We sell toys online under our own brand and want a programmable remote-control humanoid robot for children aged five and up.
It is shipped singly by parcel, and most returns in this class are broken limbs or dead drives.

1. It obeys a handset, a stored sequence of commands and hand gestures. It seems to walk with swinging arms, and it also glides and turns on the spot. It plays sounds and has lit eyes with changing expressions.
2. It is 400 mm tall, within 10 mm. Arms down, it fits a packing space of 450 x 260 x 155 mm. Mass is at most 1.2 kg with cells.
3. On indoor hard floors and fresh cells it covers 1 m in 6 s or less. It doesn't topple on a surface tipped 10° any way, whatever its arms do.
4. It runs on four AA cells (IEC R6, 14.5 x 50.5 mm), 6 V, and takes about 6 W in use.
5. It works with our existing infrared handset, 38 kHz, from the front and the sides.
6. A child can turn the head and pose the arms, and they stay put. A 10 N push on a hand, in any direction, does no harm.
7. The feet withstand 70 N each, pulled the same way or apart.
8. It meets EN 71, ASTM F963 and EN 62115. The cells lie behind a cover that needs a tool, and its fastener stays with it.
9. Boxed, it survives drops from 0.9 m, and the customer assembles nothing. Our returns bench must reach the boards and drives with a screwdriver.
10. We need 100,000 a year at a factory cost of 13 euros without handset, to sell near 60.
11. The maker is a plastics moulder with hand assembly lines: screwdrivers, hand presses and simple nests. Tools should open in a straight line wherever possible, as side cores cost extra.

---

**What a 1 kg figure on two feet has to stand**

From a first mass budget the centre of mass lies about 170 mm up, roughly over the ankles. Three cases size the structure: 70 N on each foot, the same way or apart, 10 N on a hand, and starting and stopping without falling. The packing depth of 155 mm limits the feet, so I make them 137 mm long. With the arms straight down the robot is about 228 mm wide.

**Seeming to walk with two motors**

A true biped needs driven hips and ankles and must balance on one foot. At least four geared servos with position sensing don't fit 13 euros. A single wheeled base is cheapest, but its legs would be dead.

I put one reversible motor and a wheeled axle in each foot. Both forward give a glide. Opposed, they run the legs to their stops and then turn the robot. Pulsed in turn, they push one foot ahead of the other.

A rocker just above the pelvis makes the legs swing against each other. Its two studs run in slotted cranks on the thighs, and ribs in the trunk stop it when the hips reach 14°. One foot is then about 39 mm ahead of the other. A light spring pulls the feet back toward side by side. At full stride the feet part by about 53 mm for each radian of the rocker, so the spring asks 5.5 N x 17 mm / 53 mm = 1.8 N at a foot. That fades to nothing as the feet close, so how near it brings them against the drag of the geared motors is to be tested.

**Keeping the soles flat**

A thigh that swings would tilt the shin and sole. A link behind each thigh makes a four-bar with it, so the shin tilts only about a sixth as far. Two levers inside the shin keep the sole level.

A foot therefore moves like the end of a lever of 71 + 66/6 = 82 mm, and 70 N gives 5.7 N m at the hip. Both feet pulled the same way twist the rocker. The lower stud sits 22.8 mm above the hip and 10.2 mm from the rocker's pivot, so it takes 252 N, and the rocker's shaft takes 2.6 N m. The 10 mm shaft with its 4.6 mm bore has a section modulus of 188 mm³, which gives 14 MPa. The stud also overhangs its saddle by 7.8 mm and bends the shaft: 252 N x 7.8 mm / 94 mm³ = 21 MPa, or 32 MPa together. Acetal yields at about 65 MPa and runs well in plain bores; the corners at the rocker's arms remain to be tested. Feet pulled apart drive the rocker onto the trunk's ribs instead, with about 70 N x 53 mm / 12 mm = 310 N.

One 4 x 120 mm steel axle passes through both hips and helps to keep the legs from splaying. It can't do so alone: 70 N sideways at the sole, 185 mm below the hip, gives 13 N m, and on the axle's 6.3 mm³ that would be 2,100 MPa. The hollow hip journals and their seats in the pelvis must be made strong enough for this pull; their size has to be worked out, and may cost room beside the cranks. The other leg pivots are steel pins of 3 and 4 mm. Ball bearings would add cost for joints that swing a few degrees.

**A drive that fits inside a foot**

A 130-size motor gives 1 mN m at 9,000 rpm. It lies across the foot, beside three spur stages (8:30, 8:32 and 10:40) that make 60:1. With 65% efficiency assumed, each axle gets 0.04 N m at 150 rpm. A worm would be shorter, but a child who pushes the robot along would then work against a locked gear.

The 40-tooth gear sets the wheel size. Its tip radius is 10.3 mm. On 24 mm wheels only 1.7 mm would remain below it for a 1.6 mm floor and 0.6 mm of air. I take 28 mm wheels, which give 0.22 m/s.

The two feet push with 2 x 0.04 / 0.014 = 5.7 N. Rolling drag at 5% of the weight is only 0.5 N, so the motors have ample force for a straight glide; turning also scrubs the tyres and rollers sideways. The motors have too much for a hard start: the axle lies only about 32 mm behind the centre of mass, so more than about 0.2 g lifts the toes. The controller must ramp the motors. A skid 23 mm behind the axle and 0.6 mm off the floor catches the robot after 1.5°.

**Arms that swing, pose and give way**

A rod from each hip crank swings the arm on that side, which saves two motors. Between the swinging crank and the arm sits a friction cone under a spring of about 63 N. At a mean radius of 7.6 mm and a friction of 0.25 it holds 0.12 N m; a raised arm of 55 g needs about 0.04. Forced further, it slips and spares the rod. A rigid joint would pass the child's force to the hips.

The shoulder's shaft contains a 6 mm steel pin. With the arm spread, 10 N square to it at the hand acts 179 mm from the trunk's wall: 1,790 N mm / 21.2 mm³ = 84 MPa, easy for steel, which even when mild yields only at about 235 MPa.

Spread, elbow, wrist and neck are moulded journals, each with a squeezed O-ring. A tight plastic fit would be cheaper but would loosen with wear.

**Cells, boards and leads**

The cells could go in the feet and lower the centre of mass by about 25 mm. But the drives fill the feet, and cells there would need two doors. They go in the back, behind one door with two hooks and a captive screw.

The main board sits low in the chest. The sensor board above it has the buttons' switches, two infrared emitters and the receiver. A black rubber boot separates their light, and a light pipe leads the handset's signal to the receiver. Sixteen LEDs sit close behind a smoked visor. The speaker is in the back of the head.

Each motor's two leads run up through shin, thigh and the hollow 16 mm hip journal. The journal has a window for the plug, so that leads can be soldered and tested before assembly. The arms have no wires.

**Shells for 100,000 a year**

At this volume injection moulding pays for every shell. The limbs, trunk and head are pairs of ABS half shells with 2 mm walls and about 1° of draft, so that they draw straight, but for the screw holes under the feet. White is the plastic's own colour. Silver areas are separate trims, painted whole and glued or screwed on, because masking white shells by hand costs labour. Gears, cranks and levers are acetal, shoulder knuckles PC-ABS, visor and windows polycarbonate, tyres TPE. Many pieces serve both sides, among them the soles, arm rods and forearm shells, which saves tools.

**Assembly and repair**

Each leg is built in its outer shells, where pins, levers and leads go in in plain view, and the inner shells close it. The trunk's back then lies in a nest. The arms, legs and head are laid in, the rods clipped on, the leads plugged in, and the chest closes all.

The 69 tapping screws are all 2.6 mm, so one screwdriver serves. Three trunk screws and the two of the shoulder hoods free the chest and its boards. Four screws under a foot let its drive down.

**Check against the brief**

The model that follows doesn't have the stronger hip journals and seats yet, and it can't be released without them.

1. Functions: the hardware is provided. The pulsed gait and turning on the spot depend on floor grip and are to be tested.
2. Size and mass: met. Height is 401.6 mm and the packed size about 402 x 228 x 137 mm. The budget is 992 g with cells; a tally of the pieces comes nearer 1,060 g.
3. Speed: met by calculation, 1 m in 4.5 s after the start. Toppling: to be tested. With both arms forward I estimate 13° to the front. To the rear, with both arms back, it rocks onto its skids near 8° and topples near 14°.
4. Supply: four AA cells, met. Power: to be tested. With both motors at their 0.6 A limit they alone take 7.2 W for short times. An ampere is hard on AA cells, so playing time needs measuring.
5. Handset: the 38 kHz receiver fits; reception from the sides is to be tested.
6. Posing and the 10 N push: to be tested. The shoulder pin is calculated; friction will vary with wear.
7. 70 N on the feet: sideways, open until the hip journals are sized and tested; fore and aft, to be tested on whole legs. The rocker's shaft is calculated; the ribs that stop it are the doubtful place. Their bending under 310 N has to be worked out, and their roots thickened if it is too much.
8. Standards: to be tested. The cover needs a screwdriver and keeps its screw: met.
9. Drops: to be tested. No customer assembly: met. Access to boards and drives: met, though a new motor's leads must be soldered.
10. Cost: open. Pieces, paint and labour must be costed against the 13 euros before release. Two motors, plain bearings, ABS and shared pieces serve it.
11. Tools: most pieces draw straight. The rocker's bores, the sole screws' holes in the foot shells and the screw holes of the shoulder hoods run across the draw and need side cores.

Weak spots: skids 0.6 mm off the floor will drag on carpet. One pelvis screw lies under a glued plate, so a hip repair damages trim; that plate needs clips in place of glue.

design.py (build123d, millimetres) builds the pieces and their assembly, and ends with product, the parts list, where each made piece names the folder of its shop programs. Its other words: bodies: what moves as one, the first standing still; joins: how the copies of a body hold; joints: a tree, each at 0 in the pose drawn; stops: copies that meet at the end of a range; loops: pins that close a linkage; couples: gears, screws, belts and cables; rolls: how it runs on the floor; springs: their two ends; cables: drawn only; order: each copy with the way it comes from, and how far; show: about six seconds of the product at work; along: threaded on before the wire is fixed; yearly: how many are made in a year; spec: the ratings, loads, sizes and flows of such a product; turn: leaves its place by turning; drives: what moves each axis; tools: tool points with their payload. Part 1 of 4:

FILE: design.py
import functools
import math

from build123d import *


def both(half):
    """An outline that is symmetric about a = 0, from its half with a >= 0."""
    return [*half, *[(-p[0], *p[1:]) for p in reversed(half) if p[0]]]


def rect(a0, a1, b0, b1, r=0):
    return [(a0, b0, r), (a1, b0, r), (a1, b1, r), (a0, b1, r)]


# The robot faces -y, and its left is +x. Head, trunk and legs are drawn as they stand upright; each arm link hangs from its own joint.
# Its infrared handset is an article of its own and is left out; the robot has the receiver for it.

# Mouldings and their screws
WALL, DRAFT, POST_DRAFT, RIB_DRAFT = 2.0, 1.0, 0.75, 0.6
PILOT, PILOT_DEEP, SCREW_HOLE, POST, WELL, WELL_POST = 2.15, 14, 2.9, 5.4, 5.2, 8.0  # for 2.6 mm tapping screws
SOCKET, SCREW_SEAT, POST_REACH = 0.8, 2.6, 75
RECESS, GLUE_GAP = 0.7, 0.06  # trims lie in recesses of the shells
SEAM_WIDE, SEAM_DEEP = 0.7, 0.25  # the shells' seams run on across the trims as grooves
PIN, TIGHT, FIXED, CLOSE, RUNS = 3.0, -0.04, 0.04, 0.12, 0.2  # steel pivot pins and their holes' fits; those that keep the robot upright are close
PIN_TIGHT, PIN_FIXED, PIN_CLOSE, PIN_RUNS = PIN + TIGHT, PIN + FIXED, PIN + CLOSE, PIN + RUNS
CORD, FRICTION_POST, FRICTION_BORE, RING_GROOVE = 1.5, 8.2, 10.8, 10.5  # O-rings keep the hand-posed joints set: squeezed 13% at the wrist, 23% at elbow and shoulder
BOARD = 1.6

# Head: z, half width, depth in front, depth behind
HEAD_ROWS = [(330.5, 20, 19, 16.5), (333, 26, 24.8, 21.3), (338, 31.2, 30.7, 27), (347, 34.8, 35.3, 32), (358, 36, 36.7, 34), (370, 35.8, 36, 34.5), (381.5, 32.5, 32.7, 32.5),
             (389.5, 27.3, 27.5, 27.8), (396.5, 18.3, 18.3, 19.3), (400.3, 9.5, 9.5, 10), (401.6, 2.5, 2.5, 2.7)]
VISOR = [(21.3, 326), (23.2, 362, 150), (23, 387.5, 11), (0, 391.3, 70)]
CHIN_SEAM = [(0, 336.3, 70), (23.6, 339, 7), (23.6, 360)]
VISOR_BACK, VISOR_RECESS, VISOR_PROUD, EYE_WINDOW = -20, 1, 0.4, rect(-21.3, 21.3, 349, 381, 5)
EAR_Z, EAR_D, EAR_PLUG, EAR_SEAT, EAR_TIP = 363.5, 28, 25, 34.4, 41.6
BAND = [(-1, 383), (22, 382.5), (40, 380.5), (40, 377), (23, 368.5, 2), (20, 354, 12), (8, 347.8), (-1, 347.2)]  # seen from the side
BAND_THICK = 1.3
VENTS = [(368, 7), (360.5, 10.7), (353, 7)]  # z, half length
HEAD_SCREWS, HEAD_DIMPLE = [(0, 394), (0, 330.6)], (0, 385.5)
NECK_D, NECK_JOURNAL, NECK_BORE, NECK_GROOVE, NECK_RING_Z, NECK_TURN = 28, 21.5, 21.8, 19.2, 325, 15
NECK_LUG, NECK_LUG_REACH, NECK_END = 3, 17.5, 316.5  # half width and reach of the stop lug, and the tip of the cone that opens the O-ring
EYE_X, EYE_Z, EYE_PITCH, EYE_Y = 14.5, 365, 4.2, -25.5
EYE_DOTS = [(-1, 1), (0, 1), (1, 1), (-1, 0), (0, 0), (1, 0), (-1, -1), (1, -1)]
EYE_BOARD, EYE_SCREWS = both([(16, -11, 2), (20.3, -6.5, 2), (20.3, 6.5, 2), (16, 11, 2)]), [(0, -7.2), (0, 7.2)]
MASK_PLATE, MASK_HOLE, MASK_BOSS, MASK_LEG, MASK_FOOT, MASK_SEAT, MASK_SCREW = 1.2, (2.7, 3.5), 7.8, (20.6, 22, 4), 1.6, -13.6, 27
SPEAKER_D, SPEAKER_Z, SPEAKER_Y, SPEAKER_DEEP, SPEAKER_SCREW = 28, 360.5, 18, 5, 20
CLAMP_Y, FOAM = SPEAKER_Y - 1, 1.5  # the clamp squeezes a foam pad by a third

# Trunk: z, then (x, depth) or (x, depth, own z) from the side seam to the middle of the chest or back
CHEST_ROWS = [(207, [(41, 0), (39.5, 15), (34, 25), (22, 29.5), (0, 31)]),
              (211, [(47, 0), (45.5, 18), (40, 30), (25, 35.5), (0, 37)]),
              (221, [(48.6, 0, 230), (47.7, 19, 229), (42.7, 32.5, 223), (27, 40), (0, 42)]),
              (232, [(51.5, 0, 262), (50.5, 17, 259), (45.5, 33.5, 240), (29, 44), (0, 47)]),
              (235, [(49.5, 0, 265), (48, 15, 262), (42.5, 30, 243), (27, 40), (0, 43.5)]),
              (264, [(50.5, 0, 278), (49, 15, 276), (44, 30, 270), (31, 41.5, 266), (0, 46)]),
              (292, [(53.5, 0), (52, 15), (47.5, 29), (37, 39), (0, 44.5)]),
              (310, [(52.8, 0), (51.8, 14), (48.3, 26), (40, 34.5), (0, 40)]),
              (321, [(49, 0), (48.4, 12), (45.6, 22), (39, 28.5), (0, 32.5)]),
              (326, [(43, 0), (42.5, 10), (40.5, 19), (35, 23.5), (0, 26)])]
BACK_ROWS = [(207, [(41, 0), (40, 13), (37, 23), (24, 28.5), (0, 29.5)]),
             (211, [(47, 0), (46, 15), (42, 27), (25, 32), (0, 33)]),
             (221, [(48.6, 0, 230), (47.5, 18, 228), (43, 32, 222), (23, 37), (0, 39.5)]),
             (250, [(51.5, 0, 262), (50.3, 18, 261), (45.5, 33, 254), (31, 43.3), (0, 47.5)]),
             (256, [(49.5, 0, 265), (48.3, 18, 265), (44.5, 33.5, 260), (32, 44.7), (0, 48.7)]),
             (275, [(50.5, 0, 278), (49, 18, 278), (44.5, 34.5, 277), (32.5, 47.3), (0, 51.6)]),
             (292, [(53.5, 0), (52, 18), (47.5, 35), (33, 49.5), (0, 53.6)]),
             (310, [(52.8, 0), (51.6, 17), (47.5, 33, 308), (33, 50, 307.5), (0, 54.4)]),
             (321, [(49, 0), (48.3, 13), (44.5, 26), (32, 36), (0, 39)]),
             (326, [(43, 0), (42.5, 10), (40, 20), (30, 26), (0, 28)])]
TRUNK_SCREWS, LUG_SCREW, PELVIS_SCREW, PELVIS_MEET = [(43, 269), (-43, 269)], (54, 318.5), (0, 198), -18
LUG_END = 9  # the lugs on the shoulders reach so far from the seam
COLLAR = {-1: [(0, 333.2, 27.5, 41), (11, 332.6, 27.5, 41), (17, 329.5, 28.5, 40.5), (19.5, 325, 29.5, 39.5)],  # depth, top, inner and outer x
          1: [(0, 333.2, 27.5, 41), (14, 331.7, 27, 41), (34, 325.8, 26, 42), (42, 309, 27, 38)]}
SURROUND = [(0, 236.3), (27, 236.6, 12), (40, 246.5, 12), (47.8, 270), (53, 298), (48.3, 311.5), (46, 311), (38.3, 286.8), (30.9, 265.2), (0, 259.8, 90)]
SURROUND_BACK = -25
PLATE = [(0, 260.2, 90), (30.6, 265.5), (38, 287), (46, 312.3, 8), (44.6, 322, 3), (0, 323)]
PLATE_THICK, PLATE_SCREW, PLATE_POST_Y, PLATE_DIMPLE = 2.8, (25, 287), -35, (0, 321.6)
PLATE_WINDOW = [(30, 293, 3), (33.5, 309), (8.4, 309), (8.4, 303.4, 1.5)]
BAR, BAR_THICK = rect(-33.4, 33.4, 309.6, 319.5, 3), 4.3
POWER_Z, POWER_D, GESTURE_Z, GESTURE_W, GESTURE_H = 281, 16.4, 310.6, 12.6, 11.6
POWER_FACE, POWER_SEAT, GESTURE_FACE, GESTURE_SEAT, BUTTON_PLAY, BUTTON_TRAVEL = -48.6, -41, -46, -32.6, 0.4, 0.3
WINDOW_Z, WINDOW_PITCH, WINDOW_D, RECEIVER_D, WINDOW_SEAT, SLEEVE_END = 299.3, 9.5, 5.8, 7, -40.6, -33
BOOT_SQUEEZE, BOOT_WALL, PIPE_D, PIPE_LONG = 0.2, 0.7, 3.8, 10.4  # a black boot parts the emitters from the receiver, and a light pipe leads to it
SENSOR_Y, SENSOR_Z, SENSOR_SIZE, SENSOR_SCREWS, SWITCH_HIGH = -25.5, 296, (42, 42), [(x, z) for x in (-17, 17) for z in (-17, 17)], 4.3
MAIN_Y, MAIN_Z, MAIN_SIZE, MAIN_SCREWS = -31, 249.5, (60, 45), [(x, z) for x in (-26, 26) for z in (-18.5, 18.5)]
COD_Y, COD_ROWS = -25, [(179, 5, 1.5), (182, 12.5, 4), (188, 18, 6.6), (196, 20.3, 8), (209, 21, 7.6)]  # z, half width, bulge
TAB_Y, TAB = 28.8, both([(12, 188.5, 1), (21.5, 209.5)])
FAIRING_ROWS = [(43.2, 23.5, 327.6), (53, 23.5, 327), (66.5, 22.5, 324.6)]  # x, half depth, top
FAIRING_EDGE, FAIRING_PEG = [(53.8, 298), (58.5, 310), (65.8, 323), (65.8, 335), (80, 335), (80, 298)], 45

MAIN_SOCKETS = {"left motor": (8.2, 17.5), "battery": (0, 17.5), "right motor": (-9.2, 17.5), "eyes": (-14.5, -18), "speaker": (-3, -18), "sensors": (11.5, -18)}
SENSOR_SOCKET, EYE_SOCKET = (0, -7), (-15.5, 0)  # on the boards' backs

# Battery bay, for four AA cells (IEC R6: 14.5 x 50.5)
BAY_X, BAY_LOW, BAY_HIGH, BAY_FLOOR = 30.2, 256.3, 312.3, 27
CELL_PITCH, CELL_Y, CELL_D, CELL_LONG, CONTACT, CONTACT_DOME, TAG_D, TAG_HIGH, TAG_HEAD = 14.8, 34.3, 14.3, 50.3, 0.4, 1.4, 1.6, 1.1, 0.5
DOOR = [(6, 243, 5.5), (6, 255), (31.8, 255, 1), (31.8, 313.7, 1)]
DOOR_WALL, DOOR_SCREW, DOOR_SEAT, DOOR_CATCH_X, DOOR_CATCH_Y, DOOR_RELIEF = 1.6, (0, 249), 43.3, 14.8, 43, 306
BACK_PANEL = [(0, 220, 40), (24, 223, 9), (28, 241), (8, 241.5)]
DIMPLE_D, DIMPLE_Z = 2.5, {-1: 227, 1: 235}  # in the belly and in the back

# Arms
SHOULDER_X, SHOULDER_Z, UPPER_ARM, FOREARM = 77, 299, 54, 66
UPPER_ROWS = [(-40.6, 14, 12.5), (-33, 16.3, 14.8), (-21, 19.5, 18), (-10, 21.4, 19.8), (0, 21.8, 20.3), (8, 20.3, 19.4), (15, 15.8, 16.2), (19.7, 9, 10.3), (21.7, 2, 2.6)]  # z, half width, depth
KNUCKLE_R, KNUCKLE_HALF, SLOT_END, SHAFT_D, SHAFT_COLLAR = 20.5, 6.9, -4, 10, 13
SHOULDER_MEET, UPPER_SCREW, RING_D, RING_BORE, RING_TOP, STUD_D = -7.2, (0, -27), 29, 21, 21.6, 15
CLUTCH_X, CRANK_X, HUB_END, CLIP_X, SHAFT_END, CRANK_HUB, SHOULDER_RIB = 46.4, 43.4, 29, 21, 17.5, 14, (29.8, 31.4)
CORE_PIN, CORE_LONG, CORE_END, KNUCKLE_DOWEL, DOWEL_D = 6, 45, -7.5, (-9, 11), 2.6  # a steel pin lies in the shoulder's shaft, and two dowels locate its halves
SPREAD_LEAST, SPREAD_MOST, SPREAD_PEG_R, SPREAD_PEG_D = 9, 65, 13, 5
ELBOW_R, ELBOW_HALF, ELBOW_WIDE, ELBOW_MEET, ELBOW_POST_END, ELBOW_LAND = 13, 7, 16.5, 6.6, 13.5, 11
FORE_ROWS = [(-66, 14.5, 14.5), (-58, 20, 19.7), (-45, 21.2, 20.7), (-30, 19.5, 19.3), (-18, 15.6, 16), (-11, 12.3, 13.5)]  # z, half depth, half width
FORE_SCREW, FORE_TRIM = (0, -49), both([(11, -45, 1), (12, -30, 30), (7.5, -14.5, 1)])
HAND_HALF, HAND_BACK, HAND_END, PALM_DEEP, HAND_SCREW, CUFF_WALL = 11.6, 10, -19, 11, (0, -12), 1.5
FINGER_PATH = [(6.3, -17.7, 2.9), (5.3, -23, 2.2), (1.5, -29.5, 2.1), (-2.3, -32.3, 2.5), (-6, -33.4, 2), (-16, -35.3, 2), (-19, -36.6, 1.3)]  # x, z, half thickness
FINGER_FLUTE, FLUTE_R, FINGER_PIP, PIP_R, PIP_Y = (5, -35.7), 6, (-2.3, -32.3), 1.5, 10.6  # a flute crosses the fingers at their bend, and a pip stands on each side
THUMB = [(-11.05, -1.8), (-17.5, -3.3, 3), (-22.3, -9, 4), (-23.3, -15.5, 6), (-20.4, -25, 1.6), (-16.2, -23.7, 1.6), (-16.7, -15.5, 6), (-14.8, -10.5, 3), (-11.05, -8.6)]
THUMB_Y, THUMB_TENON = -6.8, (-7, -3.4)

# Hips and legs: points are (y, z)
HIP, KNEE, ANKLE, THIGH_X, LEG_X = (0, 185), (-1, 114), (4.5, 48), 43, 46
LINK_TOP, LINK_LOW, LINK_HALF = (21.5, 185), (25, 114), 8.5
LEVER_TOP, LEVER_STUD, LEVER_PIN, LEVER_THICK, LEVER_STUD_D = (-1, 134), (-1, 102.5), 13, 3, 4  # the levers that keep the sole level
STRIDE = 14
PELVIS_ROWS = [(171.8, -9, 13, 12), (174, -17.5, 21.5, 23), (179, -22.7, 27, 27.3), (186, -24.5, 28.5, 28.4), (214, -24.5, 28.5, 28.4)]  # z, front, back, half width
PELVIS_TOP, TIE_SCREWS, TIE_MEET = 210, [(-18.8, 205.6), (22.8, 205.6), (13.8, 178)], 6.2  # three screws tie the pelvis halves, the last below the hips
HIP_PIN, HIP_PIN_LONG, HIP_PIN_BOSS, HIP_AXLE_LONG, PIN_GRIP = 4, 100, (23.8, THIGH_X - LINK_HALF - 0.3), 120, 5  # one steel pin carries both rear links, and another lines up both thighs
HUB_D, HUB_SCREW, HUB_PILOT, PLUG_WAY, WIRE_WAY = 16, 5.4, 8.5, rect(-2.7, 2.7, -8, 2.8, 0.5), -4.6  # the way passes a JST PH plug, 4.5 x 7.8
HUB_KEYS = [[(side * y, z, 1) for y, z in ((3.4, -4.2), (6.3, -4.2), (7.5, 0), (6.3, 4.2), (3.4, 4.2))] for side in (1, -1)]
HIP_CRANK_X, HIP_THROW, SHOULDER_THROW, FORK_LONG, ROD_X, ROD_EYE = (14.8, 18.8), (13.5, 5.5), 13, 62, 19.2, 4.2
ROD_STUD, ROD_MOUTH = 4.8, 4.4  # the rod's upper eye clips on its stud from the side
ROCKER_Z, ROCKER_UP, ROCKER_DOWN, ROCKER_D, ROCKER_BORE, ROCKER_STUD, ROCKER_ARM = 218, 22, 10.2, 10, 4.6, 6, (10.5, 14.5)
SADDLE_X, SADDLE_TOP, SADDLE_HORN, ROCKER_STOP = 9, 226, 7, rect(7, 14.1, 223.7, 226.1)
SPRING_X, SPRING_TOP, SPRING_PEG_END = 7.5, 277, -5.5
# Thigh: z, y of seven points from the front seam to the back seam, their heights in the outer shell, and in the inner one
THIGH_ROWS = [(107, (-35, -34.3, -32, -17, 12, 23.5, 26), (10, 20, 27, 27, 19), (9, 17, 21.3, 21.3, 16)),
              (130, (-33.7, -33, -30.5, -17, 12, 23.5, 26), (9.5, 19, 25.5, 25.5, 18), (9, 17, 21, 21, 16)),
              (147, (-31.5, -30.8, -28.3, -17, 12, 23.5, 26.2), (9, 18, 24, 24, 17), (9, 17, 22, 22, 16)),
              (159, (-29, -28.3, -25.5, -14, 13, 23.5, 26.4), (9.5, 19, 25.3, 25.3, 17.5), (9, 18, 24, 24, 16)),
              (170, (-25.3, -24.7, -22, -11, 14, 23, 26), (10, 21.8, 29.5, 29.5, 19.5), (6, 11.5, 13.8, 13.8, 11.5)),
              (183, (-20, -19.5, -17.5, -10, 14, 22, 24.5), (9, 20, 27.5, 27.5, 18.5), (6, 11.5, 13.8, 13.8, 11.5)),
              (195, (-15, -14.6, -13, -8, 12, 18, 20), (7.5, 15.3, 20.3, 20.3, 14.3), (6, 11.3, 13.6, 13.6, 11.3)),
              (200, (-9, -8.8, -8, -4, 8, 12, 13), (4, 8, 11.5, 11.5, 8), (4, 8, 11.5, 11.5, 8))]
THIGH_HEM = [(-45, 95), (-45, 116.5), (-13, 113.5), (7, 121), (11, 130, 3), (21, 136), (35, 153), (35, 95)]
THIGH_SCREWS = [LEVER_TOP, (8, 154), (-12.5, 177)]
HIP_PLATE = [(-19.5, 168, 2), (-16.5, 182, 20), (-10, 194, 8), (11, 194, 8), (19, 182, 20), (20, 168, 2), (11, 161, 6), (-11, 161, 6)]
KNEE_PLATE_Y, KNEE_PLATE_ROWS = -24, [(121.5, 4.5, 11.5), (125, 7.8, 13), (136, 10.3, 13), (147, 12.5, 12.1), (147.8, 12.2, 11.4), (148.6, 12.8, 11.9), (152, 13.3, 11.5)]  # z, half width, height
KNEE_PLATE_PEGS = (129, 143)
KNEE_R, KNEE_HALF, KNEE_WIDE, ANKLE_R, ANKLE_HALF, ANKLE_WIDE, CAP_PLUG = 12.6, 18, 24.6, 13.4, 14, 28.5, 21
LINK = [(17.5, 189, 3.9), (25.5, 189, 3.9), (28.5, 174, 4), (21, 166, 4), (21, 140, 10), (29.2, 117, 6), (29, 110, 3.9), (21, 110, 3.9), (21, 117.5, 6), (15, 139, 10), (15, 168, 10), (17.5, 178, 10)]
LINK_POCKETS = [[(19.3, 179.5), (25.6, 179.5), (26.6, 174.6), (19.3, 166.8), (19.3, 155), (16.7, 155), (16.7, 168)], [(16.7, 153.4), (19.3, 153.4), (19.3, 139.8), (21.3, 134), (18.1, 134), (16.7, 139.2)],
                [(18.6, 132.4), (21.9, 132.4), (23.9, 126.8), (20.2, 126.8)], [(20.6, 125.2), (24.5, 125.2), (26.6, 119.2), (22.3, 119.2)]]
SHIN_ROWS = [(52, [(-27.6, 0), (-26.8, 8), (-23.5, 16), (-11, 21), (12, 21), (28, 13), (33.5, 0)]),
             (64, [(-30, 0), (-29, 9), (-25.5, 18.5), (-12.5, 25), (12, 25), (30, 15), (35.3, 0)]),
             (78, [(-30.6, 0), (-29.6, 10), (-25.8, 20.5), (-13.5, 29.5), (11.5, 29.5), (29, 17), (34, 0)]),
             (92, [(-28, 0), (-27.2, 9), (-24.3, 18.5), (-13.3, 25.3), (11, 25.3), (25.5, 16), (30.5, 0)]),
             (106, [(-23.3, 0), (-22.9, 8), (-21.9, 17), (-13, 21), (10.5, 21), (20, 15), (23.5, 0)])]
SHIN_TOP = [(-20.8, 101), (-20.8, 117, 5), (-12, 124, 6), (4, 124, 6), (11, 118, 4), (30.5, 118.5, 2), (30.5, 106, 2), (24, 96)]
SHIN_NECK, SHIN_SCREWS = (-19, 22, 41), [(-19.5, 70), (25, 62)]
SHIELD = [(0, 62, 9), (14, 76, 25), (17.5, 102.3), (0, 103)]
FOOT_ROWS = [(3, [(-53, 0), (-52.6, 11), (-50.5, 21.5), (-37, 27.5), (-20, 31.5), (23, 31.5), (44, 29.8), (58, 24), (63.5, 13), (65, 0)]),
             (10, [(-70.5, 0), (-67.8, 11), (-59, 20.3), (-42, 28), (-20, 32.4), (23, 32.4), (44, 30.5), (57.7, 24.6), (63.2, 13), (64.7, 0)]),
             (19, [(-71.5, 0, 16), (-68.8, 11.3, 16.3), (-60, 21, 17.3), (-42, 29, 19), (-20, 33.3), (23, 33.3), (43, 31.2, 25), (53.5, 25.4, 30), (57.3, 13, 31), (58.3, 0, 31)]),
             (21, [(-69, 0), (-66.4, 10.3, 20.8), (-58.3, 19, 20.6), (-41, 26.7), (-20, 31), (23, 31), (42, 29, 27), (51.3, 23.5, 32), (54.4, 12, 33), (55.3, 0, 33)]),
             (46, [(-24, 0), (-23.3, 10), (-21.3, 19), (-19, 20.7), (-15, 22), (23, 23), (35, 22), (43, 19), (45, 10), (46, 0)])]
SPUR_ROWS = [(17, [(2, 0), (2.6, 32.2), (41, 30.1), (52.3, 24.3), (56, 12), (57, 0)]), (23, [(4, 0), (4.6, 32), (41, 30.1), (52.3, 24.3), (56, 12), (57, 0)]),
             (26.5, [(26, 0), (26.6, 31.4), (41, 30.2), (52.3, 24.3), (55.8, 12), (56.7, 0)]), (36, [(34, 0), (34.6, 28.8), (43, 27.7), (52, 23.7), (54.7, 12), (55.5, 0)]),
             (48, [(36.6, 0), (37.1, 25.5), (42, 24.7), (47, 21.5), (48.8, 11), (49.4, 0)]), (64, [(38, 0), (38.4, 18.5), (39.6, 18.3), (41, 17.5), (42, 9), (42.5, 0)])]
HEEL_PANEL, HEEL_PANEL_THICK = [(22.5, 34, 2), (20.3, 48), (15.5, 63, 1.5)], 1.4
FOOT_SCREWS = [(-56.5, 13.5), (55.6, 11.5)]
SKIDS, SKID_WIDE, SKID_CLEAR = [(-48.5, 21), (59, 16)], 3.4, 0.6  # y and half length; they catch the robot when it rocks on its wheels
TOE_BAND, TOE_BAND_THICK, TOE_BAND_LOW = [(0, -64, 30), (21.5, -57), (36, -45), (36, -15)], 1.8, 21.6
TOE_BAND_TOP = [(-70, 46), (-41, 29.3), (-24, 23), (-23.9, 20), (-70, 20)]  # seen from the side

# Foot drive: a 130 motor and spur stages of 8:30, 8:32 and 10:40 make 60:1
MODULE, SHIFT, BACKLASH, STAGES = 0.5, 0.4, 0.08, ((8, 30), (8, 32), (10, 40))
WHEEL_D, RIM_D, WHEEL_X, AXLE_Y, ROLLER_D, ROLLER_Y, ROLLER_HALF = 28, 23, (19, 25), 36, 14, -44.5, 7
AXLE_Z = WHEEL_D / 2
SHAFT_Y = [AXLE_Y - sum(MODULE * sum(stage) / 2 for stage in STAGES[k:]) for k in range(4)]  # motor, first pin, second pin, axle
MOTOR_X, GEAR_ROOM, GEAR_PIN = 2.6, (5, 16), 2
GATE_R, GATE_POCKET, GATE_SUNK, FIRST_THRUST, SECOND_THRUST = 4, 3, 0.5, 5.3, 8.9  # the gates of the compound gears and the roller lie behind their thrust faces
SOLE_Z, SOLE_THICK, SOLE_HALF, SOLE_FRONT, SOLE_BACK = 1.5, 1.6, 25.6, -34, 50.5
SOLE_SCREW_X, SOLE_SCREW_Y, SOLE_HEAD, SOLE_SEAT = 21.7, (-24, 18.3), 4.3, 6.1
GEARBOX = [(-24.6, -9, 2), (18.4, -9, 2), (18.4, 49, 2), (-18.4, 49, 2), (-18.4, 15.35), (-24.6, 15.35, 1)]
GEARBOX_TOP, GEARBOX_SCREWS = 26.4, [(-7, 22), (-7, 41.7), (10.5, -4.9)]

LEFT_HIP, NECK_POSE = -12.5, 0
ARM_POSE = {1: dict(lift=17, spread=19, elbow=-73, wrist=0), -1: dict(lift=-22, spread=11, elbow=-79, wrist=0)}


# ---------------------------------------------------------------- Shapes that many pieces use

cached = functools.cache
CUT, KEEP = Mode.SUBTRACT, Mode.INTERSECT


def tan(degrees):
    return math.tan(math.radians(degrees))


def polar(radius, degrees, centre=(0, 0)):
    return centre[0] + radius * math.cos(math.radians(degrees)), centre[1] + radius * math.sin(math.radians(degrees))


def spot(axis, a, b, h):
    """The point h along the axis; a and b are the other two coordinates, in the order x, y, z."""
    return Vector(*{"x": (h, a, b), "y": (a, h, b), "z": (a, b, h)}[axis])


def outline(axis, corners, h, grow=0):
    """A closed wire across the axis through corners (a, b) or (a, b, radius), moved outward by grow."""
    flat = [Vector(c[0], c[1]) for c in corners]
    turn = math.copysign(1, sum(p.cross(q).Z for p, q in zip(flat, flat[1:] + flat[:1])))
    runs = []
    for k, p in enumerate(flat):
        come, go = (p - flat[k - 1]).normalized(), (flat[(k + 1) % len(flat)] - p).normalized()
        p += Vector(come.Y + go.Y, -come.X - go.X) * (turn * grow / (1 + come.dot(go)))
        if len(corners[k]) > 2 and corners[k][2]:
            r = max(corners[k][2] + grow * math.copysign(1, turn * come.cross(go).Z), 0.1)
            half = math.acos(come.dot(go)) / 2
            runs.append([p - come * r * math.tan(half), p + (go - come).normalized() * r * (1 / math.cos(half) - 1), p + go * r * math.tan(half)])
        else:
            runs.append([p])
    runs = [[spot(axis, p.X, p.Y, h) for p in run] for run in runs]
    edges = []
    for run, after in zip(runs, runs[1:] + runs[:1]):
        edges += [Edge.make_three_point_arc(*run)] if len(run) > 1 else []
        edges.append(Edge.make_line(run[-1], after[0]))
    return Wire(edges)


def pad(axis, corners, h0, h1, draft=DRAFT, grow=0):
    """The outline extruded from h0 to h1; it narrows on the way by the draft, or widens if that is negative."""
    start = outline(axis, corners, h0, grow)
    if not draft:
        return Solid.extrude(Face(start), spot(axis, 0, 0, h1 - h0))
    return Solid.make_loft([start, outline(axis, corners, h1, grow - abs(h1 - h0) * tan(draft))], ruled=True)


def turned(axis, centre, profile):
    """The closed profile of corners (radius, h) revolved about a line along the axis; a middle point (radius, h, "arc") makes an arc."""
    points, edges = [spot(axis, centre[0], centre[1] - p[0], p[1]) if axis == "x" else spot(axis, centre[0] + p[0], centre[1], p[1]) for p in profile], []
    for k, p in enumerate(points):
        if len(profile[k]) > 2:
            edges.append(Edge.make_three_point_arc(points[k - 1], p, points[(k + 1) % len(points)]))
        elif len(profile[k - 1]) == 2:
            edges.append(Edge.make_line(points[k - 1], p))
    return Solid.revolve(Face(Wire(edges)), 360, Axis(spot(axis, *centre, 0), spot(axis, 0, 0, 1)))


def dome(r, low, high):
    """The end of a turned profile: a spherical cap from radius r at low to the axis at high."""
    ball = (r**2 + (high - low) ** 2) / (2 * (high - low))
    return [(r, low), (r / 2, high - ball + math.sqrt(ball**2 - r**2 / 4), "arc"), (0, high)]


def peg(axis, centre, h0, h1, d, draft=0, lead=0):
    """A round peg or hole, d across at h0, that narrows toward h1 by the draft and ends there in a lead-in chamfer."""
    r = d / 2 - abs(h1 - h0) * tan(draft)
    tip = [(r, h1 - math.copysign(abs(lead), h1 - h0)), (r - lead, h1)] if lead else [(r, h1)]
    return turned(axis, centre, [(0, h0), (d / 2, h0), *tip, (0, h1)])


def brick(x0, x1, y0, y1, z0, z1):
    return Solid.make_box(abs(x1 - x0), abs(y1 - y0), abs(z1 - z0), Plane((min(x0, x1), min(y0, y1), min(z0, z1))))


def beyond(axis, h, way):
    """All that lies past h on the axis, in the direction way."""
    return pad(axis, rect(-500, 500, -500, 500), h, h + way * 500, 0)


def oval(a0, a1, high, full=2.0):
    """Half a superellipse from a0 to a1 as points (a, height); its ends lean in for draft."""
    points = []
    for k in range(13):
        c, s = -math.cos(k * math.pi / 12), math.sin(k * math.pi / 12) if 0 < k < 12 else 0
        r = (abs(c) ** full + s**full) ** (-1 / full)
        points.append(((a0 + a1) / 2 + r * c * ((a1 - a0) / 2 - r * s * high * tan(1.5)), r * s * high))
    return points


def offset(net, grow):
    """The net of a skin moved outward along its normals. Its rims stay in the parting plane, and its end rows stay flat."""
    last, wide = len(net) - 1, len(net[0]) - 1
    moved = []
    for i, row in enumerate(net):
        moved.append([])
        for j, p in enumerate(row):
            normals = [(net[a + 1][b] - net[a][b + 1]).cross(net[a + 1][b + 1] - net[a][b]).normalized()
                       for a in (i - 1, i) for b in (j - 1, j) if 0 <= a < last and 0 <= b < wide]
            n = sum(normals, Vector())
            n = Vector(n.X, n.Y * (0 < j < wide), n.Z).normalized()
            way = n * (len(normals) / sum(n.dot(m) for m in normals))
            if i in (0, last):
                level, end = Vector(n.X, n.Y, 0), 1 if i else -1
                way = level * ((way.length - n.Z * end) / level.length**2) + Vector(0, 0, end)
            moved[-1].append(p + way * grow)
    return moved


def skin(rows, frame, grow=0, corners=(), creases=()):
    """Half of a sculpted body, standing on its parting plane. Each row is (s, points): s runs along the body, and each point is (across, height)
    or (across, height, its own s). frame gives the directions of across, height and s. The surface is smooth but for the columns
    in corners and the rows in creases; grow thickens it, and both ends take draft."""
    middle, half = (rows[0][0] + rows[-1][0]) / 2, (rows[-1][0] - rows[0][0]) / 2
    net = [[Vector(p[0], p[1], p[2] if len(p) > 2 else s) for p in points] for s, points in rows]
    net = offset(net, grow) if grow else net
    columns, bands = [0, *corners, len(net[0]) - 1], [0, *creases, len(net) - 1]
    guide = net[len(net) // 2]
    pace = [sum((guide[k + 1] - guide[k]).length ** 0.5 for k in range(j)) for j in range(len(guide))]

    def framed(p, s):
        return Vector(frame[0]) * p.X + Vector(frame[1]) * p.Y + Vector(frame[2]) * (p.Z - p.Y * tan(DRAFT) * (s - middle) / half)

    def leaving(row, k, way):
        """A row's tangent at the end k of a smooth stretch. At the rim it keeps leaning in, for draft."""
        near, far = [(row[k + way * n] - row[k + way * (n - 1)]) / (pace[k + way * n] - pace[k + way * (n - 1)]) for n in (1, 2)]
        if k in (0, len(row) - 1):
            rise = Vector(0, near.Y, 0)
            return rise + (near - rise) * (0.5 if (near - rise).length > rise.length * tan(3) else 1)
        return near + (near - far) * ((pace[k + way] - pace[k]) / (pace[k + 2 * way] - pace[k]))

    def curve(row, s, a, b):
        ways = [framed(leaving(row, a, 1), s), framed(leaving(row, b, -1), s)] if b - a > 1 else None
        return Edge.make_spline([framed(p, s) for p in row[a:b + 1]], ways, parameters=pace[a:b + 1], scale=False)

    wires = [Wire([curve(row, s, a, b) for a, b in zip(columns, columns[1:])]) for row, (s, _) in zip(net, rows)]
    faces = [f for a, b in zip(bands, bands[1:]) for f in Shell.make_loft(wires[a:b + 1]).faces()]
    closers = [Edge.make_line(framed(row[-1], middle), framed(row[0], middle)) for row in (net[0], net[-1])]
    rim = [e for f in faces for e in f.edges() if abs((e @ 0.5).dot(Vector(frame[1]))) < 1e-5]
    faces += [Face(Wire([*wires[0].edges(), closers[0]])), Face(Wire([*wires[-1].edges(), closers[1]])), Face(Wire([*rim, *closers]))]
    return Solid(Shell(faces)).fix()


def across_x(way):
    """The frame of a skin that runs up z and stands toward +x or -x."""
    return (0, 1, 0), (way, 0, 0), (0, 0, 1)


def across_y(way):
    return (1, 0, 0), (0, way, 0), (0, 0, 1)


def handed(shape, side):
    """A left-hand shape as it is (side 1), or its mirror image for the right (side -1)."""
    return shape if side > 0 else shape.mirror(Plane.YZ)


def hollow(room, *keep):
    """A shell's room, less the posts and ribs that stand in it."""
    for solid in keep:
        room = Compound(room.cut(solid).solids())
    return room


def well_post(axis, centre, way, meet=0):
    """The tube round a screw's well. The head lies toward way, and the two shells' posts meet at meet."""
    return peg(axis, centre, meet, meet + way * POST_REACH, WELL_POST, -POST_DRAFT)


def well(axis, centre, way, meet=0):
    return peg(axis, centre, meet + way * SCREW_SEAT, meet + way * POST_REACH, WELL, -POST_DRAFT)


def well_floor(axis, centre, way, meet=0):
    """The screw's clearance hole, and the socket that locates the other shell's post."""
    return turned(axis, centre, [(0, meet - way), (POST / 2 + 0.25, meet - way), (POST / 2 + 0.25, meet), (POST / 2 + 0.08, meet + way * SOCKET), (SCREW_HOLE / 2, meet + way * SOCKET),
                                 (SCREW_HOLE / 2, meet + way * (SCREW_SEAT + 1)), (0, meet + way * (SCREW_SEAT + 1))])


def post(axis, centre, top, way, length=45, d=POST, bore=PILOT):
    """A post with a pilot hole and its lead-in, for a tapping screw or a pin that comes from way."""
    foot, lean, deep = top - way * length, length * tan(POST_DRAFT), min(length, PILOT_DEEP)
    bottom = [(bore / 2 - deep * tan(POST_DRAFT), top - way * deep)]
    return turned(axis, centre, [*([(0, foot), (0, top - way * deep)] if deep < length else []), *bottom, (bore / 2, top - way * 0.3), (bore / 2 + 0.25, top), (d / 2, top), (d / 2 + lean, foot)])


def pilot_post(axis, centre, way, meet=0):
    return post(axis, centre, meet + way * SOCKET, way)


def rib(axis, corners, tip, way):
    """A rib that starts at tip and thickens toward the wall, which lies toward way."""
    return pad(axis, corners, tip, tip + way * 60, -RIB_DRAFT)


def pin_hole(axis, centre, mouth, end, d, draft=RIB_DRAFT):
    """A cored hole for a steel pin, d across at its far end, with a lead-in. One that grips has no draft."""
    way, r = math.copysign(1, end - mouth), d / 2 + abs(end - mouth) * tan(draft)
    return turned(axis, centre, [(0, mouth - way * 0.2), (r + 0.3, mouth - way * 0.2), (r + 0.3, mouth), (r, mouth + way * 0.3), (d / 2, end), (0, end)])


def ring_post(axis, tip, root, d):
    """A joint's post. The cone at its tip opens the O-ring that it turns in."""
    cone = tip + math.copysign(1.2, root - tip)
    return turned(axis, (0, 0), [(0, tip), (d / 2 - 0.55, tip), (d / 2, cone), (d / 2 + abs(root - cone) * tan(POST_DRAFT), root), (0, root)])


def inlay(body, cutter, proud, deep=RECESS):
    """A trim that lies in a shell's recess: the part of its skin that the cutter marks out."""
    return Compound(body(proud).intersect(cutter).solids()).cut(body(GLUE_GAP - deep))


def recess(body, cutter, deep=RECESS):
    return cutter.cut(body(-deep))


def seam(strip, floor):
    """The groove of a seam: what lies of the strip above the solid that is its floor."""
    return Compound(strip.cut(floor).solids())


def seam_strip(axis, low, high, start, end):
    """A strip across the axis, centred on a = 0, from low to high in b. It widens from start to end."""
    return pad(axis, rect(-SEAM_WIDE / 2, SEAM_WIDE / 2, low, high), start, end, -RIB_DRAFT)


# ---------------------------------------------------------------- Head


@cached
def head_skin(way, grow=0):
    return skin([(z, oval(-wide, wide, front if way < 0 else back, 2.15)) for z, wide, front, back in HEAD_ROWS], across_y(way), grow)


def neck(way):
    """Collar, journal with its O-ring groove, and the flange that the trunk traps, with a cone below it."""
    low, high, journal = NECK_RING_Z - 0.9, NECK_RING_Z + 0.9, NECK_JOURNAL / 2
    profile = [(0, NECK_END - 0.3), (9.2, NECK_END), (NECK_D / 2 - 0.5, 320.9), (NECK_D / 2 - 0.5, 323.1), (journal, 323.3), (journal, low - 0.1), (NECK_GROOVE / 2, low), (NECK_GROOVE / 2, high), (journal, high + 0.1),
               (journal, 326.3), (NECK_D / 2, 326.6), (NECK_D / 2, 332), (0, 332)]
    return turned("z", (0, 0), profile) & beyond("y", 0, way)


def neck_room():
    return turned("z", (0, 0), [(0, 315), (7.4, 315), (7.5, NECK_END + 0.6), (10.4, 320.4), (7.5, 321.8), (7.5, 328.3), (12, 328.7), (12, 336), (0, 336)])


def ear_holes():
    return [peg("x", (0, EAR_Z), side * 26, side * 45, EAR_PLUG + 0.1) for side in (1, -1)]


def ear_seats():
    profile = [(0, EAR_SEAT + 1), (EAR_PLUG, EAR_SEAT - 1), (EAR_PLUG, 45), (0, 45)]
    return [turned("x", (0, EAR_Z), [(r, side * x) for r, x in profile]) for side in (1, -1)]


def face_skin(grow=0):
    return head_skin(-1, grow)


def visor_cutter(grow=0):
    return pad("y", both(VISOR), VISOR_BACK + grow, -45, -RIB_DRAFT, grow)


def eye_window():
    return pad("y", EYE_WINDOW, -21, -45)


def head_vents():
    return [pad("y", rect(-half, half, z - 1.1, z + 1.1, 1), 28, 40, -DRAFT) for z, half in VENTS]


def make_head_front():
    screws = [pilot_post("y", at, 1) for at in HEAD_SCREWS]
    mask_posts = [post("y", (side * MASK_SCREW, EYE_Z), MASK_SEAT, 1) for side in (1, -1)]
    with BuildPart() as shell:
        add([head_skin(-1), neck(-1)])
        add(pad("y", rect(-NECK_LUG, NECK_LUG, 320.8, 323), -10, -NECK_LUG_REACH))  # neck stop
        add(pad("x", [(-9.4, NECK_END + 0.8), (0.2 - NECK_LUG_REACH, 321), (-9.4, 321)], -2, 2, 0) & pad("y", rect(-0.9, 0.9, 310, 322), -9, -NECK_LUG_REACH))  # a ramp leads the O-ring over it
        add(hollow(head_skin(-1, -WALL).fuse(neck_room()), *screws, *mask_posts), mode=CUT)
        add(recess(face_skin, visor_cutter(), VISOR_RECESS), mode=CUT)
        add([eye_window(), *ear_holes(), *ear_seats()], mode=CUT)
        add([p & beyond("y", 0, 1) for p in screws])
    return shell.part


def make_head_back():
    front, face = SPEAKER_Y + SPEAKER_DEEP / 2, SPEAKER_Y + SPEAKER_DEEP
    r = SPEAKER_D / 2
    seat = turned("y", (0, SPEAKER_Z), [(r + 0.15, front), (r + 1.5, front), (r + 1.8, 40), (r - 1.2, 40), (r - 0.9, face), (r + 0.1, face)])
    posts = [well_post("y", at, 1) for at in HEAD_SCREWS] + [post("y", (side * SPEAKER_SCREW, SPEAKER_Z), CLAMP_Y, -1) for side in (1, -1)]
    with BuildPart() as shell:
        add([head_skin(1), neck(1)])
        add(hollow(head_skin(1, -WALL).fuse(neck_room()), seat, *posts), mode=CUT)
        add([cut("y", at, 1) for at in HEAD_SCREWS for cut in (well, well_floor)], mode=CUT)
        add([*head_vents(), *ear_holes(), *ear_seats(), peg("y", HEAD_DIMPLE, 25, 35, DIMPLE_D, -DRAFT).cut(head_skin(1, -0.4))], mode=CUT)
    return shell.part


def chin_seam():
    outer, inner = [pad("y", both(CHIN_SEAM), -20, -40, -way * RIB_DRAFT, way * 0.2) for way in (1, -1)]
    return seam(outer.cut(inner) & beyond("z", 350, -1), face_skin(VISOR_PROUD - SEAM_DEEP))


def make_visor():
    with BuildPart() as visor:
        add(inlay(face_skin, visor_cutter(-0.12), VISOR_PROUD, VISOR_RECESS))
        add(chin_seam(), mode=CUT)
    return visor.part


def band_cutter():
    return pad("x", BAND, -50, 50, 0)


def band_ears():
    return peg("x", (0, EAR_Z), -50, 50, EAR_D + 0.3)


def make_head_band():
    with BuildPart() as band:
        add(head_skin(1, BAND_THICK))
        add(band_cutter(), mode=KEEP)
        add([head_skin(1, GLUE_GAP), band_ears()], mode=CUT)
    return band.part


def make_ear():
    """Its axis is z, and its rim lies on z = 0."""
    r, plug, high = EAR_D / 2, EAR_PLUG / 2, EAR_TIP - EAR_SEAT
    face = [(r - 0.1, 2.2), (r - 1.2, 3.6), (r - 2.6, 3.6), *dome(r - 2.9, 4.2, high)]
    with BuildPart() as ear:
        add(turned("z", (0, 0), [*dome(plug - 1.6, 2, high - WALL)[::-1], (plug - 1.5, -3), (plug - 0.4, -3), (plug, -2.6), (plug, 0), (r, 0), *face]))
        add(seam(seam_strip("z", -r - 1, r + 1, 2, 9).moved(Rot(0, 0, 90)), turned("z", (0, 0), [(0, 0), (r, 0), *face]).moved(Pos(0, 0, -SEAM_DEEP))), mode=CUT)
    return ear.part


def eye_dots():
    """Where the LEDs sit on the eye board."""
    return [(side * EYE_X + column * EYE_PITCH, row * EYE_PITCH) for side in (-1, 1) for column, row in EYE_DOTS]


def make_eye_board():
    with BuildPart() as board:
        extrude(Face(outline("z", EYE_BOARD, 0)), BOARD, dir=(0, 0, 1))
        with Locations(*[(*at, BOARD) for at in EYE_SCREWS]):
            Hole(SCREW_HOLE / 2)
    return board.part


def mask_room():
    """Between the light mask's legs."""
    return pad("z", rect(-MASK_LEG[0], MASK_LEG[0], -15, 15), 0, EYE_Y - MASK_SEAT - MASK_FOOT, -DRAFT)


def mask_pilots():
    return [pin_hole("z", at, 0, MASK_BOSS - 0.9, PILOT - 0.15) for at in EYE_SCREWS]


def make_light_mask():
    """It holds the eye board close behind the visor and hides all of it but the LEDs, whose holes flare so that they show from the side and from above."""
    (_, leg, half), seat = MASK_LEG, EYE_Y - MASK_SEAT
    with BuildPart() as mask:
        add([pad("z", rect(-leg, leg, -half, half), MASK_PLATE, seat, -DRAFT), pad("z", rect(-MASK_SCREW - 3.4, MASK_SCREW + 3.4, -half - 0.4, half + 0.4, 3), seat, seat - MASK_FOOT, 0)])
        add(mask_room(), mode=CUT)
        add([pad("z", EYE_BOARD, 0, MASK_PLATE, 0), *[peg("z", at, MASK_PLATE, MASK_BOSS, POST, POST_DRAFT) for at in EYE_SCREWS]])
        add([turned("z", dot, [(0, 0), (MASK_HOLE[0] / 2, 0), (MASK_HOLE[1] / 2, MASK_PLATE), (0, MASK_PLATE)]) for dot in eye_dots()], mode=CUT)
        add([*mask_pilots(), *[peg("z", (side * MASK_SCREW, 0), seat, seat - MASK_FOOT, SCREW_HOLE) for side in (1, -1)]], mode=CUT)
    return mask.part


def make_speaker():
    with BuildPart() as speaker:
        add(turned("z", (0, 0), [(0, 0), (8, 0), (8, 2), (11, 2.5), (SPEAKER_D / 2, 2.8), (SPEAKER_D / 2, SPEAKER_DEEP), (12.5, SPEAKER_DEEP), (4, 3.6), (0, 4.2)]))
    return speaker.part


def make_speaker_pad():
    with BuildPart() as foam:
        Cylinder(3.5, FOAM, align=(Align.CENTER, Align.CENTER, Align.MIN))
    return foam.part


def make_speaker_clamp():
    with BuildPart() as clamp:
        with BuildSketch():
            SlotCenterToCenter(2 * SPEAKER_SCREW, 7)
            with Locations((SPEAKER_SCREW, 0), (-SPEAKER_SCREW, 0)):
                Circle(SCREW_HOLE / 2, mode=CUT)
        extrude(amount=WALL)
    return clamp.part


# ---------------------------------------------------------------- Trunk


@cached
def trunk_skin(way, grow=0):
    rows = [(z, [(-p[0], *p[1:]) for p in half[:-1]] + half[::-1]) for z, half in (CHEST_ROWS if way < 0 else BACK_ROWS)]
    return skin(rows, across_y(way), grow, (3, 5) if way < 0 else (2, 3, 5, 6), (2, 3, 4, 7))


def chest_skin(grow=0):
    return trunk_skin(-1, grow)

def collar(way, side, wall=0):
    """One of the two fins beside the neck; with a wall, the room in it."""
    rows = COLLAR[way][:-1] if wall else COLLAR[way]
    rows = [(y - wall * (k == len(rows) - 1), *rest) for k, (y, *rest) in enumerate(rows)]
    low = 299 if way > 0 else 321.5
    return Solid.make_loft([outline("y", [(side * x, z) for x, z in ((x0 + wall, low - 3 * wall), (x1 - wall, low - 3 * wall), (x1 - wall, max(top - 8.5, low + 0.5) - wall / 2), (x1 - 4.3 - wall / 2, top - wall),
                                                                     (x0 + 4.3 + wall / 2, top - wall), (x0 + wall, max(top - 8.5, low + 0.5) - wall / 2))], way * y, -y * tan(DRAFT))
                            for y, top, x0, x1 in rows], ruled=True)


@cached
def cod_skin(grow=0):
    rows = COD_ROWS[1:] if grow < -1.2 else COD_ROWS
    return skin([(z, oval(-wide, wide, bulge, 2.4)) for z, wide, bulge in rows], across_y(-1), grow).moved(Pos(0, COD_Y, 0))


def trunk_openings(way):
    """Notches at the seam, for the neck, the shoulder shafts and their cranks, the rocker, the fairings' pegs and the pelvis."""
    wide = PELVIS_ROWS[-1][3] + 0.8
    return [peg("z", (0, 0), 321, 330, NECK_BORE),
            *[peg("x", (0, SHOULDER_Z), side * 48, side * 60, SHAFT_D + 0.3) for side in (1, -1)],
            peg("x", (0, SHOULDER_Z), -35, 35, CRANK_HUB + 0.3),
            peg("x", (0, ROCKER_Z), -14, 14, ROCKER_D + 0.25),
            *[peg("z", (side * FAIRING_PEG, 0), 321, 329, 3.3) for side in (1, -1)],
            pad("y", rect(-wide, wide, 170, PELVIS_TOP + 0.25), 0, COD_Y if way < 0 else TAB_Y)]


def rocker_saddles(way):
    """Those in the back are forks with flared mouths, which find the rocker and hold it while the chest is off; tongues in the chest close them."""
    r, sides = ROCKER_D / 2 + 0.125, [(x - 1, x + 1) for x in (SADDLE_X, -SADDLE_X)]
    if way < 0:
        return [rib("y", rect(*x, low, high), tip, -1) for x in sides for low, high, tip in ((ROCKER_Z - r + 0.4, ROCKER_Z + r - 0.4, -3), (PELVIS_TOP + 0.6, SADDLE_TOP - 0.3, -SADDLE_HORN - 0.5))]
    mouth = pad("x", [(y, ROCKER_Z + z) for z, y in both([(r - 0.01, 0), (r + 0.05, -3.5), (r + 1.4, -SADDLE_HORN - 0.1)])], -14, 14, 0)
    return [rib("y", rect(x0 + 0.08, x1 - 0.08, PELVIS_TOP + 0.7, SADDLE_TOP - 0.4), -SADDLE_HORN, 1).cut(mouth) for x0, x1 in sides]


def trunk_ribs(way):
    """Saddles for the shoulder cranks and the rocker, the ledges that sit on the pelvis, and the rocker's stop."""
    lean = math.radians(rocker_angle(STRIDE))
    sweep = pad("x", both([(high * math.tan(lean) + ROCKER_D / 2 / math.cos(lean), ROCKER_Z + high) for high in (0, 12)]), 0, 20, 0)
    ribs = [rib("y", rect(side * SHOULDER_RIB[0], side * SHOULDER_RIB[1], SHOULDER_Z - 10, SHOULDER_Z + 10), 0, way) for side in (1, -1)]
    ribs += [*rocker_saddles(way), rib("y", rect(-SADDLE_X, SADDLE_X, ROCKER_Z - 0.7, ROCKER_Z + 0.7), way * 17, way)]
    ribs += [rib("y", rect(side * 26.6, side * 32, PELVIS_TOP - 2, PELVIS_TOP + 2.4), way * 8, way) for side in (1, -1)]
    ribs += [rib("y", rect(x + math.copysign(2, x), x * 1.3, z - 1.2, z + 1.2), way * 0.5, way) for x, z in TRUNK_SCREWS]  # they tie the screws' posts to the sides
    return ribs + [rib("y", ROCKER_STOP, way * 6, way).cut(sweep)]


def hexagon(d, z):
    return [(*polar(d / 2, 60 * k, (0, z)), 0.8) for k in range(6)]


def gesture_outline(r=1.5):
    return rect(-GESTURE_W / 2, GESTURE_W / 2, GESTURE_Z - GESTURE_H / 2, GESTURE_Z + GESTURE_H / 2, r)


def button_holes():
    return [pad("y", hexagon(POWER_D, POWER_Z), POWER_SEAT + 1, -55, grow=0.4), pad("y", gesture_outline(), GESTURE_SEAT + 1, -55, grow=0.45)]


def windows():
    """x and diameter of the two infrared emitters' windows and the receiver's."""
    return [(-WINDOW_PITCH, WINDOW_D), (0, RECEIVER_D), (WINDOW_PITCH, WINDOW_D)]


def chest_wells():
    """What the cavity forms in the chest: seats for the windows, and cups for the chest plate's posts."""
    return [peg("y", (x, WINDOW_Z), WINDOW_SEAT, -50, d + 0.06) for x, d in windows()] + [
        peg("y", (side * PLATE_SCREW[0], PLATE_SCREW[1]), PLATE_POST_Y, -50, POST + 0.3, -DRAFT) for side in (1, -1)]


def surround_cutter(grow=0):
    return pad("y", both(SURROUND), SURROUND_BACK + grow, -55, -RIB_DRAFT, grow)


def cod_groove():
    line = [(-19.5, 192.6), (-9, 192), (0, 194), (9, 192), (19.5, 192.6)]
    return pad("y", line + [(x, z + 1) for x, z in reversed(line)], COD_Y - 2, -40, -DRAFT).cut(cod_skin(-0.6))


def lugs(way, d):
    """Two screw posts stand beside the shoulders, each on a web."""
    x, z = LUG_SCREW
    return [solid for side in (1, -1) for solid in (peg("y", (side * x, z), 0, way * LUG_END, d, DRAFT), pad("y", rect(side * 47, side * (x - 1), z - 1.8, z + 1.8), 0, way * (LUG_END - 0.5)))]


def dimple(way, deep):
    return peg("y", (0, DIMPLE_Z[way]), way * 35, way * 55, DIMPLE_D, -DRAFT).cut(trunk_skin(way, -deep))


def make_trunk_front():
    screws = [pilot_post("y", at, 1) for at in TRUNK_SCREWS]
    lug_at = [(side * LUG_SCREW[0], LUG_SCREW[1]) for side in (1, -1)]
    x, z = polar(NECK_LUG_REACH - 0.1, NECK_TURN - 90)[0] + NECK_LUG * math.cos(math.radians(NECK_TURN)), 320.5
    inside = [*screws, *trunk_ribs(-1), *[rib("y", rect(side * x, side * (x + 1.6), z, 326), -14, -1) for side in (1, -1)],  # neck stops
              *[post("y", (a, MAIN_Z + b), MAIN_Y, 1) for a, b in MAIN_SCREWS], *[post("y", (a, SENSOR_Z + b), SENSOR_Y, 1) for a, b in SENSOR_SCREWS],
              *[peg("y", (side * PLATE_SCREW[0], PLATE_SCREW[1]), PLATE_POST_Y + 1.6, -55, 8.6, -DRAFT) for side in (1, -1)],
              *[rib("y", rect(side * (PLATE_SCREW[0] + 2), side * (SHOULDER_RIB[0] + 0.5), SHOULDER_Z - 9.9, SHOULDER_Z - 8.2), PLATE_POST_Y + 1.5, -1) for side in (1, -1)],  # webs tie these cups to the saddles
              *[peg("y", (a, WINDOW_Z), SLEEVE_END - 0.2, -55, d + 3.8, -DRAFT) for a, d in windows()],  # sleeves for the windows and the boot's noses
              pad("y", hexagon(POWER_D, POWER_Z), POWER_SEAT, -55, -DRAFT, 1.9), pad("y", gesture_outline(0), GESTURE_SEAT, -55, -DRAFT, 1.9)]
    with BuildPart() as shell:
        add([chest_skin(), collar(-1, 1), collar(-1, -1), cod_skin()])
        add(lugs(-1, POST + 1.4))
        add(hollow(chest_skin(-WALL).fuse(collar(-1, 1, WALL), collar(-1, -1, WALL)), *inside), mode=CUT)
        add(hollow(cod_skin(-WALL), pilot_post("y", PELVIS_SCREW, 1, PELVIS_MEET)), mode=CUT)
        add([*trunk_openings(-1), *button_holes(), *chest_wells(), recess(chest_skin, surround_cutter()), cod_groove(), dimple(-1, RECESS)], mode=CUT)
        add([peg("y", (a, WINDOW_Z), SLEEVE_END, WINDOW_SEAT - 0.1, d - 0.3, DRAFT) for a, d in windows()], mode=CUT)
        add([peg("y", (side * PLATE_SCREW[0], PLATE_SCREW[1]), PLATE_POST_Y + 2, PLATE_POST_Y - 1, SCREW_HOLE) for side in (1, -1)], mode=CUT)
        add([peg("y", at, 0.5, -7.3, PILOT, POST_DRAFT) for at in lug_at], mode=CUT)
        add([pilot_post("y", at, 1) & beyond("y", 0, 1) for at in TRUNK_SCREWS + lug_at])
        add(pilot_post("y", PELVIS_SCREW, 1, PELVIS_MEET) & beyond("y", COD_Y, 1))
    return shell.part


def door_cutter(grow=0, draft=RIB_DRAFT):
    return pad("y", both(DOOR), 38, 60, draft, grow)


def door_rebate():
    """Along its top it is deeper, so that the door can swing on its catches."""
    ledge = trunk_skin(1, -DOOR_WALL - 0.05) & pad("y", rect(-40, 40, 235, DOOR_RELIEF), 30, 60, RIB_DRAFT)
    return door_cutter(0.1, -RIB_DRAFT).cut(trunk_skin(1, -DOOR_WALL - 1)).cut(ledge)


def bay_guides():
    """x and end of the slotted guides that hold the contact plates."""
    return [(x * CELL_PITCH, BAY_LOW, 1) for x in (-2, 0, 2)] + [(x * CELL_PITCH, BAY_HIGH, -1) for x in (-2, -1, 1, 2)]


def battery_bay():
    """The bay with its guides and cradles, the pockets for the door's catches, and the seat, washer recess and pilot hole for its screw."""
    guides = [pad("y", [(x + a, z + way * b) for a, b in both([(1.2, -2), (1.2, 1), (3.2, 1), (3.2, 2.3)])], BAY_FLOOR - 1, CELL_Y + 4, RIB_DRAFT) for x, z, way in bay_guides()]
    cradles = [pad("y", rect(x * CELL_PITCH - 0.8, x * CELL_PITCH + 0.8, BAY_LOW + 10, BAY_HIGH - 10), BAY_FLOOR - 1, BAY_FLOOR + 3.5) for x in (-1, 0, 1)]
    bay = hollow(pad("y", rect(-BAY_X, BAY_X, BAY_LOW, BAY_HIGH), BAY_FLOOR, 60, -RIB_DRAFT), *guides, *cradles)
    catches = [pad("y", rect(x - 2.8, x + 2.8, BAY_HIGH - 1, DOOR[-1][1] + 0.1), CELL_Y + 5, 60, -RIB_DRAFT) for x in (DOOR_CATCH_X, -DOOR_CATCH_X)]
    return [bay, *catches, peg("y", DOOR_SCREW, DOOR_SEAT, 60, 8.8, -DRAFT), peg("y", DOOR_SCREW, DOOR_SEAT + 1, DOOR_SEAT - 0.7, 5.3), peg("y", DOOR_SCREW, DOOR_SEAT + 1, DOOR_SEAT - 7.5, PILOT, POST_DRAFT)]


def catch_ways():
    """Openings from inside, under which the door's catches hook."""
    return [pad("y", rect(x - 2.8, x + 2.8, BAY_HIGH + 1.15, DOOR[-1][1] + 2.2), 24, DOOR_CATCH_Y, RIB_DRAFT) for x in (DOOR_CATCH_X, -DOOR_CATCH_X)]


def make_trunk_back():
    lug_at = [(side * LUG_SCREW[0], LUG_SCREW[1]) for side in (1, -1)]
    inside = [*[well_post("y", at, 1) for at in TRUNK_SCREWS], *trunk_ribs(1), rib("y", rect(SPRING_X - 0.7, SPRING_X + 0.7, SPRING_TOP + 1.5, SPRING_TOP + 9), 3, 1),
              pad("y", rect(-BAY_X - 2.4, BAY_X + 2.4, BAY_LOW - 2.4, BAY_HIGH + 2.4, 1), BAY_FLOOR - WALL, 60, -DRAFT),
              pad("y", rect(-7.5, 7.5, 241.5, BAY_LOW - 1, 2), DOOR_SEAT - 1.4, 60, -DRAFT), peg("y", DOOR_SCREW, DOOR_SEAT - 9, 60, POST, -POST_DRAFT), peg("y", DOOR_SCREW, DOOR_SEAT - 2.4, 60, 8, -DRAFT),
              peg("y", (SPRING_X, SPRING_TOP + 1.5), SPRING_PEG_END, BAY_FLOOR, 3, -DRAFT)]  # the centring spring hangs on this peg
    with BuildPart() as shell:
        add([trunk_skin(1), collar(1, 1), collar(1, -1), trunk_skin(1, 0.7) & pad("y", both(BACK_PANEL), 30, 60), pad("y", TAB, TAB_Y, TAB_Y + 2.4)])
        add(lugs(1, WELL_POST))
        add(hollow(trunk_skin(1, -WALL).fuse(collar(1, 1, WALL), collar(1, -1, WALL)), *inside), mode=CUT)
        add([*trunk_openings(1), dimple(1, 0.05)], mode=CUT)
        add([*[solid & beyond("y", 0, -1) for solid in (inside[-1], *rocker_saddles(1))], well_post("y", PELVIS_SCREW, 1, PELVIS_MEET) & beyond("y", TAB_Y + 1, -1)])
        add(door_rebate(), mode=CUT)
        for cutter in battery_bay() + catch_ways():
            add(cutter, mode=CUT)
        for cut in (well, well_floor):
            add([cut("y", at, 1) for at in TRUNK_SCREWS] + [cut("y", PELVIS_SCREW, 1, PELVIS_MEET)], mode=CUT)
        add([cutter for at in lug_at for cutter in (well_floor("y", at, 1), peg("y", at, SCREW_SEAT + 1, LUG_END + 0.1, SCREW_HOLE, -POST_DRAFT))], mode=CUT)
        add([peg("y", (x * CELL_PITCH, z), BAY_FLOOR - 2.5, BAY_FLOOR + 0.1, TAG_D + 0.15) for z, row in ((BAY_LOW + TAG_HIGH, (-1, 1)), (BAY_HIGH - TAG_HIGH, (-1.5, 0, 1.5))) for x in row], mode=CUT)  # for the contacts' tags
    return shell.part


def make_chest_surround():
    with BuildPart() as surround:
        add(inlay(chest_skin, surround_cutter(-0.12), 0.45))
    return surround.part


def plate_window():
    return pad("y", both(PLATE_WINDOW), -30, -55, -4, -0.8)
